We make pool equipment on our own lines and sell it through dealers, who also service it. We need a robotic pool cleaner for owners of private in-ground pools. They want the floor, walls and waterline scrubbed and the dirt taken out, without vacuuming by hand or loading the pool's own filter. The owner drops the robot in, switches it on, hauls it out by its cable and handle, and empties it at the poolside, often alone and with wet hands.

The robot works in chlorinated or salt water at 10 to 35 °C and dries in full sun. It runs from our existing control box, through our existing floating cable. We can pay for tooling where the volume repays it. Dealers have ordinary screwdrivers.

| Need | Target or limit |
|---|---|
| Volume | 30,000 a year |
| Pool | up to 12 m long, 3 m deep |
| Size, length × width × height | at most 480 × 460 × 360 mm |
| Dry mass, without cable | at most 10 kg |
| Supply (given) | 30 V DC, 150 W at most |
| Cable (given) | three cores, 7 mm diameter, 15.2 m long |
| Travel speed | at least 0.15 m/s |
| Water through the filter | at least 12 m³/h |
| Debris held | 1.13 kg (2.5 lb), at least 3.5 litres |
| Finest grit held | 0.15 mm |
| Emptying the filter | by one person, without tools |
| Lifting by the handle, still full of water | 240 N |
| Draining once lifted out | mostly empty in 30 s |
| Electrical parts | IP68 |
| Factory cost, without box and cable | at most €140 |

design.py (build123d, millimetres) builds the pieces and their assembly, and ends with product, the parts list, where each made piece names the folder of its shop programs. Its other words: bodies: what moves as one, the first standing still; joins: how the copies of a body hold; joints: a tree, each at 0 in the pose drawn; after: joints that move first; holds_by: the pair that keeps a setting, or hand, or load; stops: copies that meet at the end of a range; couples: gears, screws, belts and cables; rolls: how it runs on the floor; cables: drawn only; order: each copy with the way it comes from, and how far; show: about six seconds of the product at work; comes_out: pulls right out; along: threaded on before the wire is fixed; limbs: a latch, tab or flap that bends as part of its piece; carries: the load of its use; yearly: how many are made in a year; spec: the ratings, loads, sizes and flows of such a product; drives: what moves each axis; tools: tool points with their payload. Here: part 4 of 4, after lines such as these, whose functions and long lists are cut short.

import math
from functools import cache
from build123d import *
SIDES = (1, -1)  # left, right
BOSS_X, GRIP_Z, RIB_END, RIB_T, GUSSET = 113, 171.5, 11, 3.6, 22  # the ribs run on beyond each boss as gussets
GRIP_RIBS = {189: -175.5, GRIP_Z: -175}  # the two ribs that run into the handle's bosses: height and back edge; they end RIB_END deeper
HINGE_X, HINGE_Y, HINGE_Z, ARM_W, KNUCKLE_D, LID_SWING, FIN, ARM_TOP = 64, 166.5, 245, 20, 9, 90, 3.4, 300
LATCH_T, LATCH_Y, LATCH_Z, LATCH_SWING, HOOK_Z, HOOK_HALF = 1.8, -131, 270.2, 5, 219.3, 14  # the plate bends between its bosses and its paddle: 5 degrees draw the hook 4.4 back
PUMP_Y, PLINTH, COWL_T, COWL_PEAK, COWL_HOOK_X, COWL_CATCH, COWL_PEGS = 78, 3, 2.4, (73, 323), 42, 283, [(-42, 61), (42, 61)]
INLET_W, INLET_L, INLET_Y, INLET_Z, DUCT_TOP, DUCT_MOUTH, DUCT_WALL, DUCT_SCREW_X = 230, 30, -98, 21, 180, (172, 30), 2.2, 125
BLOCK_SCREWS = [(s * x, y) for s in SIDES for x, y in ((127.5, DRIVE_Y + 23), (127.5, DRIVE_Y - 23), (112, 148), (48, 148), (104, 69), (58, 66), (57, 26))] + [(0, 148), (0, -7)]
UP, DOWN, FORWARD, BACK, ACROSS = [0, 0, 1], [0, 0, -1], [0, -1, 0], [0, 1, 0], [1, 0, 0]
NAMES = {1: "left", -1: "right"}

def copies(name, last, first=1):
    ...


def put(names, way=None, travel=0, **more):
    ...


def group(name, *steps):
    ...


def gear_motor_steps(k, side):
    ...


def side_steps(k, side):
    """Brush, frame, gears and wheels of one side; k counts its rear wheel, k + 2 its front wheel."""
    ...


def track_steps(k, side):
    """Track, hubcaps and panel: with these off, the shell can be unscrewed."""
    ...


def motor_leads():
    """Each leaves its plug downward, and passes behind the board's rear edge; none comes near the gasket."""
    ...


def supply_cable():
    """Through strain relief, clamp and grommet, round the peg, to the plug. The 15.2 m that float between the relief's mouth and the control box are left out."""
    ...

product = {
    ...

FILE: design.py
    "rolls": {"along": FORWARD, "wheels": [[f"{NAMES[s]} track", f"Wheel-{k}"] for k, s in enumerate(SIDES, 1)]},
    "tools": [{"on": "Basket-1", "at": [0, -20, 130], "payload_kg": 1.13}],
    "carries": [{"on": ["Basket-1"], "newtons": 11}],
    # Supply: 30 V DC, 5 A, from the control box beside the pool, which trips on overload and whose power key is the stop; three-core cable (plus, minus, data) to the socket, three leads on to J1.
    # 30 V rail behind fuse F1, which is there for a short on the board: pump motor by Q1 and its driver U6 at 80 % duty, 3.4 A, two leads from J2. Amplifier U8 reads its shunt, and comparator U7 cuts it at 6.2 A, after which U2's timer holds it off to the end of that 20 kHz cycle; it draws so much only in a jam, or as it starts, softly and with the tracks at rest.
    # Left and right gear motors by bridges U3 and U4 at 80 % duty, 1 A each and 1.2 A at most, two leads each from J3 and J4. The controller reads all three currents, and stops a motor that jams.
    # 3.3 V rail from U1, 20 mA: controller U2, and U5, a gyro and accelerometer that holds the heading and counts the cable's twist; both on the board, which is varnished. There are no brakes or encoders.
    "cables": [supply_cable(), *motor_leads()],
    "order": [
        put("Chassis-1"), put(copies("Drain flap", 2), DOWN, 20), put("Drain flap-3", BACK, 20),
        group("duct", put("Inlet duct-1"), put("Check flap-1", UP, 20)), put("@duct", UP, 200), put(copies("Duct screw", 2), DOWN, 30),
        group("motor block", put("Motor housing-1"), put("Gland ring-2", UP, 20), put("Cable socket-1", UP, 30), put("Socket nut-1", DOWN, 70), put("Cap gasket-1", UP, 40),
              put("Shaft seal-1", ACROSS, 20), put("Shaft seal-2", [-1, 0, 0], 20), put("Shaft seal-3", UP, 30), put("Shaft seal-4", UP, 30),
              put(["Pump motor-1", "Pump motor shaft-1"], DOWN, 230), put(copies("Pump screw", 4), DOWN, 190), *gear_motor_steps(1, 1), *gear_motor_steps(2, -1),
              group("board", put("Control board-1"), put(["Supply header-1", "Pump header-1", *copies("Motor header", 2)], DOWN, 20)), put("@board", DOWN, 40), put(copies("Board screw", 4), DOWN, 40),
              put(["Supply plug-1", "Pump plug-1", *copies("Motor plug", 2)], DOWN, 30),
              group("base", put("Motor base-1"), put("Block gasket-1", UP, 30)), put("@base", DOWN, 40), put(copies("Flange screw", len(BLOCK_SCREWS)), UP, 80),
              put("Impeller-1", UP, 40), put("Impeller washer-1", UP, 20), put("Impeller screw-1", UP, 20), put("Flow guide-1", UP, 40), put(copies("Guide screw", 4), UP, 70)),
        put("@motor block", UP, 200), put("Centre support-1", DOWN, 80), put(copies("Support screw", 2), UP, 90),
        # The block is screwed down only once the frames' collars have centred it
        *side_steps(1, 1), *side_steps(2, -1), put(copies("Block screw", 4), UP, 260),
        put("Strain relief-1", UP, 70), put("Relief screw-1", UP, 100), put("Cable grommet-1", UP, 70), put("Cable clamp-1", UP, 70), put(copies("Clamp screw", 2), UP, 100), put("Cable plug-1", UP, 190),
        group("cable cap", put("Cable cap-1"), put("Gland ring-1", UP, 20), put("Cable gland-1", UP, 20)), put("@cable cap", UP, 190), put(copies("Cap screw", 2), UP, 190),
        put(copies("Float", 2), UP, 60), put(copies("Rear float", 2), UP, 60),
        group("basket", put("Basket-1"), put("Floor mesh-1", DOWN, 20), put(copies("Front mesh", 2), FORWARD, 60), put("Side mesh-1", ACROSS, 30), put("Side mesh-2", [-1, 0, 0], 30),
              put(copies("Back mesh", 2), BACK, 110), put(copies("Rear mesh", 2), BACK, 20), put("Basket cover-1", UP, 70)),
        put("@basket", UP, 220),
        group("top", put("Shell-1"), put("Handle-1", FORWARD, 130), put(copies("Handle screw", 4), path=[[0, 20, 0], [0, 0, -120]]),
              group("lid", put("Lid-1"), put("Outlet cowl-1", UP, 30),
                    put("Latch-1", UP, 80), put(copies("Latch screw", 2), DOWN, 50),
                    put(copies("Hinge clevis", 2), DOWN, 30), put("Hinge pin-1", ACROSS, 90), put("Hinge pin-2", [-1, 0, 0], 90)),
              put("@lid", path=[[0, -13, 0], [0, 0, 80]]), put(copies("Clevis screw", 4), DOWN, 160)),
        put("@top", UP, 210), put(copies("Shell screw", 4), DOWN, 150),
        *track_steps(1, 1), *track_steps(2, -1),
    ],
    "show": [
        {"move": {"roll": 290, "pump": 1440}, "seconds": 1.6, "steady": True},
        {"move": {"roll": 130, "pump": 2160}, "seconds": 0.9, "steady": True},
        {"move": {"latch": LATCH_SWING}, "seconds": 0.4}, {"move": {"lid": LID_SWING}, "seconds": 1}, {"move": {"basket": 150}, "seconds": 1},
        {"move": {"basket": 0}, "seconds": 0.7}, {"move": {"lid": 0}, "seconds": 0.7}, {"move": {"latch": 0}, "seconds": 0.2},
    ],
    "spec": {
        "size": [400, 430, None], "grams": 8000, "watts": 150,
        "volts": 30, "ip": 68,  # only the motor block is sealed; the rest floods
        "loads": [{"on": "Handle-1", "newtons": 240, "way": FORWARD, "at": [0, GRIP_RIBS[GRIP_Z], GRIP_Z]}],  # lifted out by the middle of the grip, with 16 litres of water in it
        "flows": [{"of": "water", "bar": 0.05, "in": [0, INLET_Y, INLET_Z + 4], "out": [0, PUMP_Y + 8, 305], "bore": 8}],
    },
}
